**5x flat-field, colour-corrected microscope objective with long working distance**

**Who and why**
- Makers of inspection and measuring microscopes and wafer-probing stations.
- Their users need a wide, sharp view with room under the objective for probes and tall parts.

**What it must do**
- Magnify 5x with the microscope's 200 mm tube lens, from parallel light.
- Separate two points 2.7 µm apart in green light (550 nm).
- Fill the microscope's 24 mm image, with centre and edge in focus together.
- Keep blue (450 nm) to red (640 nm) in focus together.
- Leave at least 30 mm free above the specimen.

**What it fits**
- Turret port: M26 x 0.706 female thread (36 threads an inch, JIS B7141), with a flat seating face. Nothing may reach more than 5 mm into the port.
- Specimen plane: 95 mm from the seating face, as for the other objectives on the turret, within 0.1 mm.
- Neighbours on the turret: 38 mm across at most.
- Mass: 270 g at most, for motorised turrets.

**Use and handling**
- Hangs nose down, in air, at 5 to 40 °C.
- Screwed in and out by gloved fingers, with up to 0.5 N m. Nothing else may come loose.
- Users swing the turret by the objective: 50 N sideways at the grip must do no damage and leave no lasting image shift.
- Front glass and outside are wiped with ethanol. It is never immersed.
- The user adjusts nothing.

**Business**
- 5,000 a year.
- Factory cost: 350 euros at most, glass included.
- Processes and suppliers are open.

---

## What the microscope fixes

- Focal length: 200 / 5 = 40 mm.
- Field on the specimen: 24 / 5 = 4.8 mm.
- Aperture: 2.7 µm needs a numerical aperture (NA) of 0.61 × 0.55 / 2.7 = 0.124. I take 0.14, which gives 2.4 µm.
- Exit bundle: 2 × 40 × 0.14 = 11.2 mm.
- Depth of focus: 0.55 / (2 × 0.14²) = 14 µm each way. Colour and field errors are judged against this.
- Length: 95 − 30 leaves 65 mm at most between seating face and nose. I take 61, so 34 stays free.

## Getting a flat field from 34 mm away

1. **Four groups, seven lenses.** Two ordinary cemented doublets would be cheaper. Their field curves at a radius of about 1.5 × 40 = 60 mm, so the edge focus falls 2.4² / (2 × 60) = 0.048 mm off, over three times the depth of focus. I use a front doublet, a thick meniscus, a middle doublet 20 mm behind it and a rear meniscus doublet. The meniscus and the rear doublet flatten the field.
2. **Fluor crown with borate flint** in the front and middle doublets brings the colours together. All faces are flat or spherical, for cost.
3. **Front glass 19.9 mm across.** At its face the light needs 2 × (2.4 + 35.3 × 0.141) = 14.8 mm. The nose's 19.4 window clears that.

## Holding glass true without squeezing it

4. **A cell for each group.** Lenses laid straight into one tube would need closely ground rims and rings pressing on glass. Instead, each group lies with a convex face on an 18 mm seat, is rolled true, and is bonded round its rim. The clamping load runs through metal only.
5. **0.2 mm of silicone a side.** From 22 to 40 °C the gap between brass and glass opens by 9.7 mm × (7 to 13.4) × 10⁻⁶ × 18 = 1.2 to 2.3 µm. Confined silicone of this thickness swells by about as much. Four 1.2 mm holes in each cell let it in.
6. **Seats toward the specimen** in the second, third and rear cells, so their glass rests on metal in use. The front doublet's convex face points the other way. It hangs on its bond, with the nose's lip 0.2 mm below.
7. **One honed bore, 22 mm.** Three cells are 21.99 across and slide in closely. Cells and barrel are all brass, so the fit holds with temperature.

## One cell to null the coma

8. Small centring errors add up to coma. Tightening every lens and cell would cost more on each unit, and adjusting all four groups would take too long. Only the third cell floats: at 21.8 it can move 0.1 mm each way. Pins through four 2.5 mm holes in the barrel shift it, then adhesive locks it.
9. **Clamping load.** The retaining ring (M23 x 0.5) is tightened to 0.5 N m: 0.5 / (0.2 × 0.023) = about 110 N. The third cell then slides at 2 × 0.16 × 110 = 35 N, firm yet movable. Cells and glass weigh 73 g, so the clamp holds them up to about 150 times their weight.

## Setting the focus to 95 mm

10. Shims under the shoulder would need a graded stock and repeated removal. Moving one group would change an air gap. I clamp the whole stack between two threaded pieces, nose and retaining ring. Easing one and advancing the other moves all the optics together, 0.5 mm each way. Ten degrees of turn give 0.5 × 10 / 360 = 0.014 mm.
11. **Room for that travel.** The nose has 0.6 mm to the sleeve's lip and 0.6 mm to the barrel's end. The ring sits 0.5 mm inside the barrel's rear end, so it never projects.
12. **The stop sits in the retaining ring,** an 11.2 mm hole with a 0.5 mm land, so it moves with the lenses.

## A thin barrel inside a separate grip

13. One thin tube would leave the vents open to dust and the nose's setting open to fingers. One thick body would fill the space between barrel (25) and sleeve bore (29.5): 193 mm² × 38 mm × 8.5 g/cm³ = 62 g more, about 300 g in all. That breaks the 270 g limit. So a barrel with a 1.5 mm wall carries the optics, and a sleeve covers it.
14. **The sleeve clamps no optics.** It seats on a rib near the barrel's front and screws onto a collar at the rear (M30 x 0.5). It ends 0.5 mm short of the shoulder, so only the barrel meets the turret.
15. **Unscrewing the objective also tends to unscrew the sleeve.** The sleeve is therefore tightened to 1 N m, twice the finger torque, with thread lock. A key in two slots in the barrel's rear end holds against it.
16. **Grip:** a band 34 across and 15 long with 18 shallow flutes.

## Making 5,000 a year

Every metal piece has threads or close fits that would be cut even on a casting, so dies would not pay. All eight metal pieces are turned.

- **Barrel:** brass C360 tube, slotted, drilled, honed last. Bore, rib, shoulder and mount thread are cut in one chucking. Each thread has a run-out.
- **Sleeve:** brass C360, flutes milled, tumbled, satin nickel and chrome, with thread and bore masked.
- **Nose:** aluminium 6061-T6, black anodised. Lip and thread are reached from the rear.
- **Four cells:** brass C360, black oxide. Outside, lens bore and seat are cut in one chucking.
- **Retaining ring:** brass C360, black oxide, with two holes for a pin spanner.
- **Bought:** seven lenses, ground, coated, centred to 1 arcmin and inked on the rim by an optical shop; cement, silicone, adhesive and thread lock.

## Order of assembly

1. Cement the three doublets. Roll each group true in its cell and bond it.
2. Slide the front cell into the barrel's front and screw on the nose to mid-travel.
3. Slide in the second, third and rear cells from the rear. Two 1.5 mm vents let the air out.
4. Screw in the retaining ring.
5. Set the focus to 95 mm with nose and ring.
6. Null the coma, fill the push holes with adhesive, and lock nose and ring.
7. Screw on the sleeve with thread lock.

## Check against the brief

- **5x:** to be tested; estimated focal length 39.97 mm.
- **2.7 µm:** to be tested; the aperture allows 2.4.
- **Flat over 24 mm:** to be tested. The edge's mean focus is estimated 12 µm off, inside 14, but one of its two line foci is 16 off. With making errors, the edge of a typical unit is estimated at 0.07 wave rms, against a limit of 0.071. This is the tightest part of the optics, and it stays open: one line focus is out, and many units could exceed the wave limit. Before release the lens curves and gaps must be reworked for less astigmatism, and the centring limits tightened.
- **Colour:** to be tested; estimated shift 6 µm from 436 to 656 nm.
- **30 mm free:** met; 34, and 33.5 with the nose fully forward.
- **95 ± 0.1 mm:** set on every unit; to be tested.
- **Port:** thread met, M26 x 0.706. The mount is 5.0 mm long, right at the limit, so its length may only vary downward, a limit that the barrel's tolerances still lack; to be tested on each batch.
- **38 mm across:** met; 34.
- **270 g:** met; brass 204, glass 32 and nose 3 make about 240.
- **0.5 N m by fingers:** to be tested; the sleeve is set to 1 N m and locked.
- **50 N sideways:** strength met. At the mount's run-out (25 outside, 23 inside), 50 × 30.9 / 435 mm³ = 3.6 MPa, and even soft C360 yields only at about 124. Image shift is to be tested: seating at 0.5 N m clamps with about 96 N, which resists 96 × 14.6 = 1,400 N mm against 1,545, so the shoulder can lift slightly while pushed. At the 0.35 N m I estimate for fingers, it resists only 980. So the middle of the grip band must first move from 30.9 to under 19 mm from the shoulder.
- **5 to 40 °C, ethanol wipes:** to be tested.
- **Nothing for the user to adjust:** met; nose, ring, third cell and sleeve are all locked.
- **350 euros:** not costed; prices for the lenses, turned pieces and setting time have to be added up before release. Spherical lenses, one adjustable cell, a common bore and no dies serve it.

Trade-offs I accept: the adhesive makes the coma setting permanent, and the bonded end lenses keep out dust but do not seal against liquid.

design.py (build123d, millimetres) builds the pieces and their assembly, and ends with product, the parts list, where each made piece names the folder of its shop programs. Its other words: joins: how the copies of a body hold; order: each copy with the way it comes from, and how far; stands: false if it is held, hung or bolted down; mounted: what a wall, door or bench holds; part_of: the larger machine; yearly: how many are made in a year; spec: the ratings, loads, sizes and flows of such a product; tolerances: datums, sizes and fits that matter, by piece.

FILE: design.py
"""5x / 0.14 plan apochromat objective: focal length 40, working distance 34, parfocal length 95."""
from collections import namedtuple
from math import copysign, sqrt

from build123d import *


# Names that end in _AT are distances from the tip of the nose. A cell has its mouth at z = 0, other pieces their front.
SHOULDER_AT = 61
EDGE = 0.2  # broken edges
FINE_PITCH = 0.5  # threads of sleeve, nose and retaining ring
THREAD_CHAMFER = 0.4
RELIEF_W = 1.1  # run-out groove of a thread
FINE_RELIEF = 0.2  # on the diameter, beyond an inside thread's root
# Nose and retaining ring clamp the stack of cells. Easing one and advancing the other sets the parfocal length.
FOCUS_TRAVEL = 0.5  # each way
FOCUS_ROOM = FOCUS_TRAVEL + 0.1

# Sleeve: a cover and grip, which seats on the barrel's rib and clamps no optics
SLEEVE_D = 32.2
SLEEVE_AT = 1.6
SLEEVE_SETBACK = 0.5  # only the barrel's shoulder meets the turret
SLEEVE_L = SHOULDER_AT - SLEEVE_SETBACK - SLEEVE_AT
SLEEVE_CHAMFER = 1
SLEEVE_BORE, SLEEVE_FRONT_BORE = 29.5, 28  # the step between them is the seat
SLEEVE_THREAD_D, SLEEVE_THREAD_L = 30, 6  # M30 x 0.5
LIP_D = 25.4
LIP_T = 1.4
BAND_D, BAND_FROM, BAND_L = 34, 21, 15
BAND_CHAMFER = (BAND_D - SLEEVE_D) / 2
FLUTES, FLUTE_R, FLUTE_DEPTH = 18, 3, 0.5
FLUTE_CIRCLE_R = BAND_D / 2 - FLUTE_DEPTH + FLUTE_R

# Nose: it screws onto the barrel; its lip stops the stack and overlaps the rim of the front lens
NOSE_D = 25
TIP_D, NOSE_CONE_L = 22.5, 1.2
MOUTH_D, MOUTH_L, WINDOW_D, NOSE_LIP_T = 21, 0.9, 19.4, 1.1
NOSE_L, NOSE_BORE = 10, 22.4
SKIRT_D, SKIRT_AT = 27.5, SLEEVE_AT + LIP_T + FOCUS_ROOM
NOSE_THREAD_D, NOSE_RELIEF_AT, NOSE_RELIEF_W = 25, 4.8, 1.5  # M25 x 0.5
NOSE_THREAD_L = NOSE_L - NOSE_RELIEF_AT - NOSE_RELIEF_W

# Barrel
MOUNT_D, MOUNT_PITCH, MOUNT_L = 26, 0.706, 5  # JIS B7141 M26 x 36 tpi
PILOT_D, PILOT_L = 25, 1  # plain lead ahead of the thread
MOUNT_THREAD_L, MOUNT_CHAMFER = MOUNT_L - RELIEF_W - PILOT_L, (MOUNT_D - PILOT_D) / 2
BARREL_AT = NOSE_RELIEF_AT + FOCUS_ROOM
SHOULDER_Z = SHOULDER_AT - BARREL_AT
BARREL_L = SHOULDER_Z + MOUNT_L
BARREL_D, BORE_D = 25, 22
FRONT_THREAD_L = NOSE_L + FOCUS_ROOM - BARREL_AT
NECK_D, NECK_L = 24.2, 3  # run-out of the nose's thread
RIB_D, RIB_Z, RIB_L = SLEEVE_BORE - 0.1, FRONT_THREAD_L + NECK_L, 2  # centres and seats the sleeve
SLEEVE_SEAT_Z = BARREL_AT + RIB_Z - SLEEVE_AT
COLLAR_L, COLLAR_CONE = 5, (SLEEVE_THREAD_D - BARREL_D) / 2  # carries the sleeve's thread; its rear face is the shoulder
RING_THREAD_D, RING_THREAD_L = 23, 7  # M23 x 0.5
BORE_LEAD = (RING_THREAD_D - FINE_PITCH - BORE_D) / 2  # leads the cells from that thread into the bore
SLOT_W, SLOT_DEPTH, SLOT_ANGLE = 2.5, 0.8, 35  # a slotted key holds the barrel while the sleeve is fitted or undone

# Lenses as front radius, thickness and rear radius; plus is convex to the specimen and 0 is flat
# Their limits are 0.05% on radii, 0.02 on thickness, 0.0003 on index and 1 minute of arc on centring
FRONT_FLINT = (0, 4, 23.2)
FRONT_CROWN = (FRONT_FLINT[2], 6, -25.8)
MENISCUS = (14.8, 6, 12)
MIDDLE_FLINT = (20.7, 2, 13)
MIDDLE_CROWN = (MIDDLE_FLINT[2], 6, -87.3)
REAR_FLINT = (59.6, 8, 111)
REAR_CROWN = (REAR_FLINT[2], 2.5, 17.2)
SHORT_AIR, LONG_AIR = 1, 20  # between the groups, on the axis
FRONT_LENS_D, LENS_D = 19.9, 19
MENISCUS_HOLLOW, REAR_HOLLOW = 16, 14
LENS_BEVEL, LENS_LAND = 0.2, 0.5  # every rim is bevelled, and a deeply hollow face ends in a flat land
FRONT_FLINT_AT = NOSE_LIP_T + 0.2  # the lip clears the glass
FRONT_CROWN_AT = FRONT_FLINT_AT + FRONT_FLINT[1]
MENISCUS_AT = FRONT_CROWN_AT + FRONT_CROWN[1] + SHORT_AIR
MIDDLE_FLINT_AT = MENISCUS_AT + MENISCUS[1] + LONG_AIR
MIDDLE_CROWN_AT = MIDDLE_FLINT_AT + MIDDLE_FLINT[1]
REAR_FLINT_AT = MIDDLE_CROWN_AT + MIDDLE_CROWN[1] + SHORT_AIR
REAR_CROWN_AT = REAR_FLINT_AT + REAR_FLINT[1]

# The stack of cells. Each group lies on a convex face, so that it can be rolled true on its seat
CELL_D = BORE_D - 0.01
FLOATING_D = BORE_D - 0.2  # the third cell is pushed sideways to null coma
SEAT_D = 18
LENS_GUARD = 0.5  # a cell stands this far beyond the face on its seat
BOND = 0.2  # a side: the silicone swells with heat as fast as the gap between brass and glass opens
GLUE_HOLES, GLUE_HOLE_D, GLUE_SINK_D = 4, 1.2, 1.6  # the silicone is injected through them
GLUE_FROM_SEAT, REAR_GLUE_FROM_SEAT = 3, 6
SECOND_CELL_AT = MENISCUS_AT - LENS_GUARD
THIRD_CELL_AT = MIDDLE_FLINT_AT - LENS_GUARD
REAR_CELL_AT = REAR_FLINT_AT - LENS_GUARD
RING_AT = 60
GLARE_GROOVES, GLARE_FROM, GLARE_PITCH, GLARE_W, GLARE_D = 7, 1.5, 2, 1.1, 20.2  # in the second cell's tail

# Holes in the barrel, which the sleeve covers
PUSH_HOLES, PUSH_D, PUSH_FROM = 4, 2.5, 2.5  # for the pins that shift the third cell by its solid front end
PUSH_Z = THIRD_CELL_AT + PUSH_FROM - BARREL_AT
VENT_D, VENTS_Z = 1.5, (SECOND_CELL_AT - BARREL_AT, REAR_CELL_AT - BARREL_AT)  # they let the air out between the cells

# Retaining ring with the aperture stop
RING_L = 5.5
STOP_D, STOP_Z, STOP_LAND = 11.2, 3, 0.5  # the stop sets the numerical aperture of 0.14
RING_FRONT_MOUTH, RING_REAR_MOUTH = 15, 11.8
SPANNER_D, SPANNER_DEPTH, SPANNER_SPAN = 2.2, 2.5, 17  # for a face spanner with 2 mm pins


def sag(radius, d):
    """How far a lens face at diameter d lies behind its vertex."""
    return radius - copysign(sqrt(radius**2 - d**2 / 4), radius) if radius else 0


Cell = namedtuple("Cell", "d length bore seat glue")


def cell_sizes(d, length, lens_d, radius, glue_from_seat=GLUE_FROM_SEAT):
    """A cell whose seat takes a convex face of this radius. Seat and glue holes are measured from its mouth."""
    seat = round(length - LENS_GUARD - sag(abs(radius), SEAT_D), 2)
    return Cell(d, length, lens_d + 2 * BOND, seat, seat - glue_from_seat)


FRONT_CELL = cell_sizes(CELL_D, SECOND_CELL_AT - NOSE_LIP_T, FRONT_LENS_D, FRONT_CROWN[2])
SECOND_CELL = cell_sizes(CELL_D, THIRD_CELL_AT - SECOND_CELL_AT, LENS_D, MENISCUS[0])
THIRD_CELL = cell_sizes(FLOATING_D, REAR_CELL_AT - THIRD_CELL_AT, LENS_D, MIDDLE_FLINT[0])
REAR_CELL = cell_sizes(CELL_D, RING_AT - REAR_CELL_AT, LENS_D, REAR_FLINT[0], REAR_GLUE_FROM_SEAT)


def add_round(d, start, length, mode=Mode.ADD):
    """A circle about the axis, extruded from z = start."""
    with Locations((0, 0, start)):
        Cylinder(d / 2, length, align=(Align.CENTER, Align.CENTER, Align.MIN), mode=mode)


def cut_round(d, start, length):
    add_round(d, start, length, Mode.SUBTRACT)


def rims(part, d, *heights):
    """The circular edges of diameter d at these heights."""
    circles = part.edges().filter_by(GeomType.CIRCLE)
    return [e for e in circles if abs(2 * e.radius - d) < 1e-4 and any(abs(e.arc_center.Z - z) < 1e-4 for z in heights)]


def round_the_wall(d, z, count):
    """Places for radial holes in a wall of outside diameter d."""
    return [Rot(0, 0, 360 / count * k) * Pos(d / 2, 0, z) * Rot(0, 90, 0) for k in range(count)]


def make_sleeve():
    with BuildPart() as sleeve:
        # Grip band
        add_round(BAND_D, BAND_FROM, BAND_L)
        chamfer(rims(sleeve, BAND_D, BAND_FROM, BAND_FROM + BAND_L), BAND_CHAMFER)
        with BuildSketch(Plane.XY.offset(BAND_FROM)):
            with PolarLocations(FLUTE_CIRCLE_R, FLUTES, start_angle=90):
                Circle(FLUTE_R)
        extrude(amount=BAND_L, mode=Mode.SUBTRACT)
        # Shell
        add_round(SLEEVE_D, 0, SLEEVE_L)
        chamfer(rims(sleeve, SLEEVE_D, 0), SLEEVE_CHAMFER)
        chamfer(rims(sleeve, SLEEVE_D, SLEEVE_L), EDGE)
        # Lip, bore with its seat, relief and thread
        cut_round(LIP_D, 0, LIP_T)
        cut_round(SLEEVE_FRONT_BORE, LIP_T, SLEEVE_L)
        cut_round(SLEEVE_BORE, SLEEVE_SEAT_Z, SLEEVE_L)
        cut_round(SLEEVE_THREAD_D + FINE_RELIEF, SLEEVE_L - SLEEVE_THREAD_L - RELIEF_W, RELIEF_W)
        cut_round(SLEEVE_THREAD_D, SLEEVE_L - SLEEVE_THREAD_L, SLEEVE_THREAD_L)
        chamfer(rims(sleeve, LIP_D, LIP_T) + rims(sleeve, SLEEVE_THREAD_D, SLEEVE_L), EDGE)
    return sleeve.part


def make_barrel():
    with BuildPart() as barrel:
        # Collar with the sleeve's thread and the shoulder
        add_round(SLEEVE_THREAD_D, SHOULDER_Z - COLLAR_L - COLLAR_CONE, COLLAR_L + COLLAR_CONE)
        chamfer(rims(barrel, SLEEVE_THREAD_D, SHOULDER_Z - COLLAR_L - COLLAR_CONE), COLLAR_CONE)
        chamfer(rims(barrel, SLEEVE_THREAD_D, SHOULDER_Z), THREAD_CHAMFER)
        # The nose's thread, neck, rib and stem
        add_round(NOSE_THREAD_D, 0, FRONT_THREAD_L)
        add_round(NECK_D, FRONT_THREAD_L, NECK_L)
        add_round(RIB_D, RIB_Z, RIB_L)
        add_round(BARREL_D, RIB_Z, SHOULDER_Z - RIB_Z)
        chamfer(rims(barrel, NOSE_THREAD_D, 0), THREAD_CHAMFER)
        chamfer(rims(barrel, RIB_D, RIB_Z, RIB_Z + RIB_L), EDGE)
        # Mount: relief, thread and pilot
        add_round(MOUNT_D, SHOULDER_Z + RELIEF_W, MOUNT_THREAD_L)
        chamfer(rims(barrel, MOUNT_D, SHOULDER_Z + RELIEF_W, BARREL_L - PILOT_L), MOUNT_CHAMFER)
        add_round(PILOT_D, SHOULDER_Z, MOUNT_L)
        chamfer(rims(barrel, PILOT_D, BARREL_L), EDGE)
        # Bore for the cells, relief and thread for the retaining ring
        cut_round(BORE_D, 0, BARREL_L)
        cut_round(RING_THREAD_D + FINE_RELIEF, BARREL_L - RING_THREAD_L - RELIEF_W, RELIEF_W)
        cut_round(RING_THREAD_D, BARREL_L - RING_THREAD_L, RING_THREAD_L)
        chamfer(rims(barrel, BORE_D, 0) + rims(barrel, RING_THREAD_D, BARREL_L), EDGE)
        chamfer(rims(barrel, BORE_D, BARREL_L - RING_THREAD_L - RELIEF_W), BORE_LEAD)
        # Push holes, vents and key slots
        with Locations(*round_the_wall(BARREL_D, PUSH_Z, PUSH_HOLES)):
            Hole(PUSH_D / 2, BARREL_D / 4)
        for z in VENTS_Z:
            with Locations(*round_the_wall(BARREL_D, z, 1)):
                Hole(VENT_D / 2, BARREL_D / 4)
        with BuildSketch(Plane.XY.offset(BARREL_L)):
            Rectangle(MOUNT_D, SLOT_W)
        extrude(amount=-SLOT_DEPTH, mode=Mode.SUBTRACT)
    return barrel.part


def make_nose():
    with BuildPart() as nose:
        with BuildSketch(Plane.XZ):  # cone, mouth and window
            Polygon((WINDOW_D / 2, SKIRT_AT), (WINDOW_D / 2, MOUTH_L), (MOUTH_D / 2, 0), (TIP_D / 2, 0),
                    (NOSE_D / 2, NOSE_CONE_L), (NOSE_D / 2, SKIRT_AT), align=None)
        revolve(axis=Axis.Z)
        add_round(SKIRT_D, SKIRT_AT, NOSE_L - SKIRT_AT)
        # Bore behind the lip, relief and thread
        cut_round(NOSE_BORE, NOSE_LIP_T, NOSE_L)
        cut_round(NOSE_THREAD_D + FINE_RELIEF, NOSE_RELIEF_AT, NOSE_RELIEF_W)
        cut_round(NOSE_THREAD_D, NOSE_L - NOSE_THREAD_L, NOSE_THREAD_L)
        chamfer(rims(nose, SKIRT_D, SKIRT_AT, NOSE_L) + rims(nose, NOSE_THREAD_D, NOSE_L), EDGE)
    return nose.part


def lens_cell(sizes):
    with BuildPart() as cell:
        add_round(sizes.d, 0, sizes.length)
        cut_round(sizes.bore, 0, sizes.seat)
        cut_round(SEAT_D, 0, sizes.length)
        chamfer(rims(cell, sizes.d, 0, sizes.length) + rims(cell, sizes.bore, 0), EDGE)
        with Locations(*round_the_wall(sizes.d, sizes.glue, GLUE_HOLES)):
            CounterSinkHole(GLUE_HOLE_D / 2, GLUE_SINK_D / 2, sizes.d / 4, 90)
    return cell.part


def make_front_cell():
    return lens_cell(FRONT_CELL)


def make_second_cell():
    with BuildPart() as cell:
        add(lens_cell(SECOND_CELL))
        for k in range(GLARE_GROOVES):  # they trap grazing light
            cut_round(GLARE_D, GLARE_FROM + k * GLARE_PITCH, GLARE_W)
    return cell.part


def make_third_cell():
    return lens_cell(THIRD_CELL)


def make_rear_cell():
    return lens_cell(REAR_CELL)


def make_retaining_ring():
    with BuildPart() as ring:
        with BuildSketch(Plane.XZ):  # both mouths narrow to the stop
            Polygon((RING_FRONT_MOUTH / 2, 0), (RING_THREAD_D / 2, 0), (RING_THREAD_D / 2, RING_L), (RING_REAR_MOUTH / 2, RING_L),
                    (STOP_D / 2, STOP_Z + STOP_LAND), (STOP_D / 2, STOP_Z), align=None)
        revolve(axis=Axis.Z)
        chamfer(rims(ring, RING_THREAD_D, 0, RING_L), THREAD_CHAMFER)
        with Locations((0, 0, RING_L)), PolarLocations(SPANNER_SPAN / 2, 2):
            Hole(SPANNER_D / 2, SPANNER_DEPTH)
    return ring.part


def lens(front, thickness, rear, d=LENS_D, hollow_d=None):
    """A lens with its front vertex at z = 0. A hollow rear face ends at hollow_d, in a flat land."""
    rear_d = hollow_d or d
    front_z, rear_z = sag(front, d), thickness + sag(rear, rear_d)
    with BuildPart() as glass:
        with BuildSketch(Plane.XZ):
            with BuildLine():
                for radius, vertex, rim in ((front, (0, 0), (d / 2, front_z)), (rear, (0, thickness), (rear_d / 2, rear_z))):
                    if radius:
                        RadiusArc(vertex, rim, -radius)
                    else:
                        Line(vertex, rim)
                Line((0, 0), (0, thickness))
                Line((d / 2, front_z), (d / 2, rear_z))
                if hollow_d:
                    Line((d / 2, rear_z), (rear_d / 2, rear_z))
            make_face()
        revolve(axis=Axis.Z)
        chamfer(rims(glass, d, front_z, rear_z), LENS_BEVEL)
    return glass.part


def make_front_flint_lens():
    return lens(*FRONT_FLINT, FRONT_LENS_D, hollow_d=FRONT_LENS_D - 2 * LENS_LAND)


def make_front_crown_lens():
    return lens(*FRONT_CROWN, FRONT_LENS_D)


def make_meniscus_lens():
    return lens(*MENISCUS, hollow_d=MENISCUS_HOLLOW)


def make_middle_flint_lens():
    return lens(*MIDDLE_FLINT, hollow_d=LENS_D - 2 * LENS_LAND)


def make_middle_crown_lens():
    return lens(*MIDDLE_CROWN)


def make_rear_flint_lens():
    return lens(*REAR_FLINT)


def make_rear_crown_lens():
    return lens(*REAR_CROWN, hollow_d=REAR_HOLLOW)


AXIS_Z = BAND_D / 2


def place(at, turn=0):
    """The objective lies on its grip band, nose toward -x."""
    return Location((at, 0, AXIS_Z), (turn, 90, 0))


def mouth_back(at):
    """A cell with its mouth toward the mount: in use, its lens rests on the seat."""
    return Location((at, 0, AXIS_Z), (0, -90, 0))


if __name__ == "__main__":
    assembly = Compound(children=[
        place(BARREL_AT, -SLOT_ANGLE) * make_barrel(),  # Barrel-1
        place(SLEEVE_AT) * make_sleeve(),  # Sleeve-1
        place(0) * make_nose(),  # Nose-1
        place(NOSE_LIP_T) * make_front_cell(),  # Front cell-1
        mouth_back(THIRD_CELL_AT) * make_second_cell(),  # Second cell-1
        mouth_back(REAR_CELL_AT) * make_third_cell(),  # Third cell-1
        mouth_back(RING_AT) * make_rear_cell(),  # Rear cell-1
        place(RING_AT) * make_retaining_ring(),  # Retaining ring-1
        place(FRONT_FLINT_AT) * make_front_flint_lens(),  # Front flint lens-1
        place(FRONT_CROWN_AT) * make_front_crown_lens(),  # Front crown lens-1
        place(MENISCUS_AT) * make_meniscus_lens(),  # Meniscus lens-1
        place(MIDDLE_FLINT_AT) * make_middle_flint_lens(),  # Middle flint lens-1
        place(MIDDLE_CROWN_AT) * make_middle_crown_lens(),  # Middle crown lens-1
        place(REAR_FLINT_AT) * make_rear_flint_lens(),  # Rear flint lens-1
        place(REAR_CROWN_AT) * make_rear_crown_lens(),  # Rear crown lens-1
    ])

BRASS, ALUMINIUM = "brass C360", "aluminium 6061-T6"
FROM_FRONT, FROM_REAR = [-1, 0, 0], [1, 0, 0]


def turned(folder, finish, *threads, material=BRASS):
    """Each thread: male or not, nominal diameter, pitch, start, length. It is cut with play, and gauged to its nominal size."""
    listed = [{"male": male, "d": d, "pitch": pitch, "from": [0, 0, z], "to": [0, 0, z + length]} for male, d, pitch, z, length in threads]
    return {"folder": folder, "material": material, "finish": finish, **({"threads": listed} if listed else {})}


def bought_lens(form, glass, grams):
    """The glass is named with its refractive index and Abbe number."""
    return {"bought": f"{form} lens, {glass}, coated, centred to 1 arcmin, rim inked", "material": "glass", "finish": "clear", "grams": grams}


def bonded(name, base, glass, side=FROM_FRONT, travel=20):
    """A doublet or a cell with its lenses, built aside."""
    return {"group": name, "steps": [{"put": [base]}, {"put": [glass], "from": side, "travel": travel}]}


def fit(d, z, size, **more):
    """A round face that centres."""
    return {"at": [d / 2, 0, z], "size": size, "ra": 0.8, **more}


def cell_tolerances(cell, outside="h6"):
    return {"datums": [[(cell.d + cell.bore) / 4, 0, 0], [cell.d / 2, 0, 1]],
            "features": [fit(cell.d, 1, outside), fit(cell.bore, 1, "H8", position=0.02),
                         {"at": [(cell.bore + SEAT_D) / 4, 0, cell.seat], "place": 0.02},
                         {"at": [(cell.d + SEAT_D) / 4, 0, cell.length], "place": 0.01}]}


GRIP = [SLEEVE_AT + BAND_FROM + BAND_L / 2, FLUTE_DEPTH - BAND_D / 2, AXIS_Z]
MOUNT_TURN = round((MOUNT_L - PILOT_L - MOUNT_CHAMFER) / MOUNT_PITCH) * 360

product = {
    "name": "5x infinity-corrected plan apochromat microscope objective",
    "yearly": 5000,
    "part_of": "microscope",
    "stands": False,
    "mounted": ["Barrel-1"],
    "pieces": {
        "Barrel": turned("barrel", "brass",
                         (True, MOUNT_D, MOUNT_PITCH, SHOULDER_Z + RELIEF_W, MOUNT_THREAD_L),
                         (True, SLEEVE_THREAD_D, FINE_PITCH, SHOULDER_Z - COLLAR_L, COLLAR_L),
                         (True, NOSE_THREAD_D, FINE_PITCH, 0, FRONT_THREAD_L),
                         (False, RING_THREAD_D, FINE_PITCH, BARREL_L - RING_THREAD_L, RING_THREAD_L)),
        # Satin nickel under a flash of chrome, with thread and bore left bare
        "Sleeve": turned("sleeve", "satin chrome", (False, SLEEVE_THREAD_D, FINE_PITCH, SLEEVE_L - SLEEVE_THREAD_L, SLEEVE_THREAD_L)),
        "Nose": turned("nose", "black anodised", (False, NOSE_THREAD_D, FINE_PITCH, NOSE_L - NOSE_THREAD_L, NOSE_THREAD_L), material=ALUMINIUM),
        "Front cell": turned("front_cell", "black oxide"),
        "Second cell": turned("second_cell", "black oxide"),
        "Third cell": turned("third_cell", "black oxide"),
        "Rear cell": turned("rear_cell", "black oxide"),
        "Retaining ring": turned("retaining_ring", "black oxide", (True, RING_THREAD_D, FINE_PITCH, 0, RING_L)),
        # The lenses are no catalogue parts: an optical shop grinds them to the radii above
        "Front flint lens": bought_lens("plano-concave", "borate flint 1.720/34.7", 5.1),
        "Front crown lens": bought_lens("biconvex", "fluor crown 1.497/81.5", 4.5),
        "Meniscus lens": bought_lens("meniscus", "dense flint 1.805/25.4", 6.0),
        "Middle flint lens": bought_lens("meniscus", "borate flint 1.613/44.5", 2.4),
        "Middle crown lens": bought_lens("biconvex", "fluor crown 1.497/81.5", 4.0),
        "Rear flint lens": bought_lens("meniscus", "dense flint 1.805/25.4", 7.5),
        "Rear crown lens": bought_lens("meniscus", "borosilicate crown 1.517/64.2", 2.4),
    },
    "joins": [
        # Optical cement in the three doublets
        ["Front flint lens-1", "Front crown lens-1", "glue"],
        ["Middle flint lens-1", "Middle crown lens-1", "glue"],
        ["Rear flint lens-1", "Rear crown lens-1", "glue"],
        # Two-part RTV silicone round the rims, injected once each group runs true on its seat
        ["Front flint lens-1", "Front cell-1", "glue"],
        ["Front crown lens-1", "Front cell-1", "glue"],
        ["Meniscus lens-1", "Second cell-1", "glue"],
        ["Middle flint lens-1", "Third cell-1", "glue"],
        ["Middle crown lens-1", "Third cell-1", "glue"],
        ["Rear flint lens-1", "Rear cell-1", "glue"],
        ["Rear crown lens-1", "Rear cell-1", "glue"],
        # The ring clamps the third cell; once coma is nulled, adhesive in the push holes locks it
        ["Third cell-1", "Barrel-1", "glue"],
        # These three are held by their threads; the glue is thread lock, put on after focus and coma are set
        ["Nose-1", "Barrel-1", "glue"],
        ["Retaining ring-1", "Barrel-1", "glue"],
        ["Sleeve-1", "Barrel-1", "glue"],
    ],
    "order": [
        bonded("front doublet", "Front crown lens-1", "Front flint lens-1"),
        bonded("middle doublet", "Middle crown lens-1", "Middle flint lens-1"),
        bonded("rear doublet", "Rear crown lens-1", "Rear flint lens-1"),
        bonded("front group", "Front cell-1", "@front doublet"),
        bonded("second group", "Second cell-1", "Meniscus lens-1", FROM_REAR, 30),
        bonded("third group", "Third cell-1", "@middle doublet", FROM_REAR),
        bonded("rear group", "Rear cell-1", "@rear doublet", FROM_REAR),
        {"put": ["Barrel-1"]},
        {"put": ["@front group"], "from": FROM_FRONT, "travel": 15},
        {"put": ["Nose-1"], "from": FROM_FRONT, "travel": 15},
        {"put": ["@second group"], "from": FROM_REAR, "travel": 60},
        {"put": ["@third group"], "from": FROM_REAR, "travel": 40},
        {"put": ["@rear group"], "from": FROM_REAR, "travel": 30},
        {"put": ["Retaining ring-1"], "from": FROM_REAR, "travel": 10},  # screwed in to 0.5 N m; focus and then coma are set
        {"put": ["Sleeve-1"], "from": FROM_FRONT, "travel": 65},  # its last nine turns are screwed, to 1 N m
    ],
    "tolerances": {
        "Barrel": {"datums": [[(SLEEVE_THREAD_D + MOUNT_D) / 4, 0, SHOULDER_Z], [BORE_D / 2, 0, BARREL_L / 2]],
                   "features": [fit(BORE_D, BARREL_L / 2, "H6"), fit(RIB_D, RIB_Z + RIB_L / 2, "h8", position=0.03),
                                {"at": [(RIB_D + SLEEVE_FRONT_BORE) / 4, 0, RIB_Z], "place": 0.05}, {"at": [(NECK_D + BORE_D) / 4, 0, 0], "place": 0.05}]},
        "Sleeve": {"datums": [[(SLEEVE_BORE + SLEEVE_FRONT_BORE) / 4, 0, SLEEVE_SEAT_Z], [SLEEVE_BORE / 2, 0, SLEEVE_L / 2]],
                   "features": [fit(SLEEVE_BORE, SLEEVE_L / 2, "H9"), {"at": [LIP_D / 2, 0, LIP_T / 2], "size": "H10", "position": 0.05},
                                {"at": [(SLEEVE_D + SLEEVE_THREAD_D) / 4, 0, SLEEVE_L], "place": 0.1}]},
        "Nose": {"datums": [[(WINDOW_D + NOSE_BORE) / 4, 0, NOSE_LIP_T], [NOSE_BORE / 2, 0, NOSE_RELIEF_AT / 2]],
                 "features": [{"at": [NOSE_D / 2, 0, SLEEVE_AT + LIP_T / 2], "size": "h10", "position": 0.05}]},
        "Front cell": cell_tolerances(FRONT_CELL),
        "Second cell": cell_tolerances(SECOND_CELL),
        "Third cell": cell_tolerances(THIRD_CELL, "h8"),
        "Rear cell": cell_tolerances(REAR_CELL),
    },
    "spec": {
        "size": [SHOULDER_AT + MOUNT_L, BAND_D, BAND_D],
        "grams": 230,
        "mates": [["Barrel-1", "M26x0.706"]],
        "range_c": [5, 40],
        "meets": ["ethanol"],  # only as a wipe on the sleeve and the front lens
        "loads": [{"on": "Sleeve-1", "newtons": 50, "way": [0, 1, 0], "at": GRIP}],  # a hand that swings the turret by it
        # The mount is a right-hand screw joint with the microscope's nosepiece, which is no part of the product
        "acts": [
            {"act": "lift", "mate": "bench", "grip": "Sleeve-1", "at": GRIP, "by": ["weight"],
             "curve": [[0, 0], [1, 2.3], [100, 2.3]], "source": "worked from its mass"},
            {"act": "screw into the nosepiece", "mate": "M26 x 0.706 nosepiece", "from": 0, "to": MOUNT_TURN, "grip": "Sleeve-1", "at": GRIP,
             "by": ["thread friction", "shoulder on the nosepiece"],
             "curve": [[0, 10], [MOUNT_TURN - 5, 15], [MOUNT_TURN, 350]], "source": "running torque worked, seating torque estimated"},
            {"act": "unscrew from the nosepiece", "mate": "M26 x 0.706 nosepiece", "from": MOUNT_TURN, "to": 0, "grip": "Sleeve-1", "at": GRIP,
             "by": ["thread friction", "shoulder on the nosepiece"],
             "curve": [[MOUNT_TURN, 300], [MOUNT_TURN - 5, 15], [0, 10]], "source": "running torque worked, breakaway estimated"},
            {"act": "wipe the front lens", "mate": "lens tissue", "grip": "Front flint lens-1", "hold": "Sleeve-1", "at": [FRONT_FLINT_AT, 0, AXIS_Z],
             "by": ["tissue on glass"], "curve": [[0, 0], [1, 0.5], [SEAT_D, 0.5]], "source": "estimated"},
        ],
    },
}
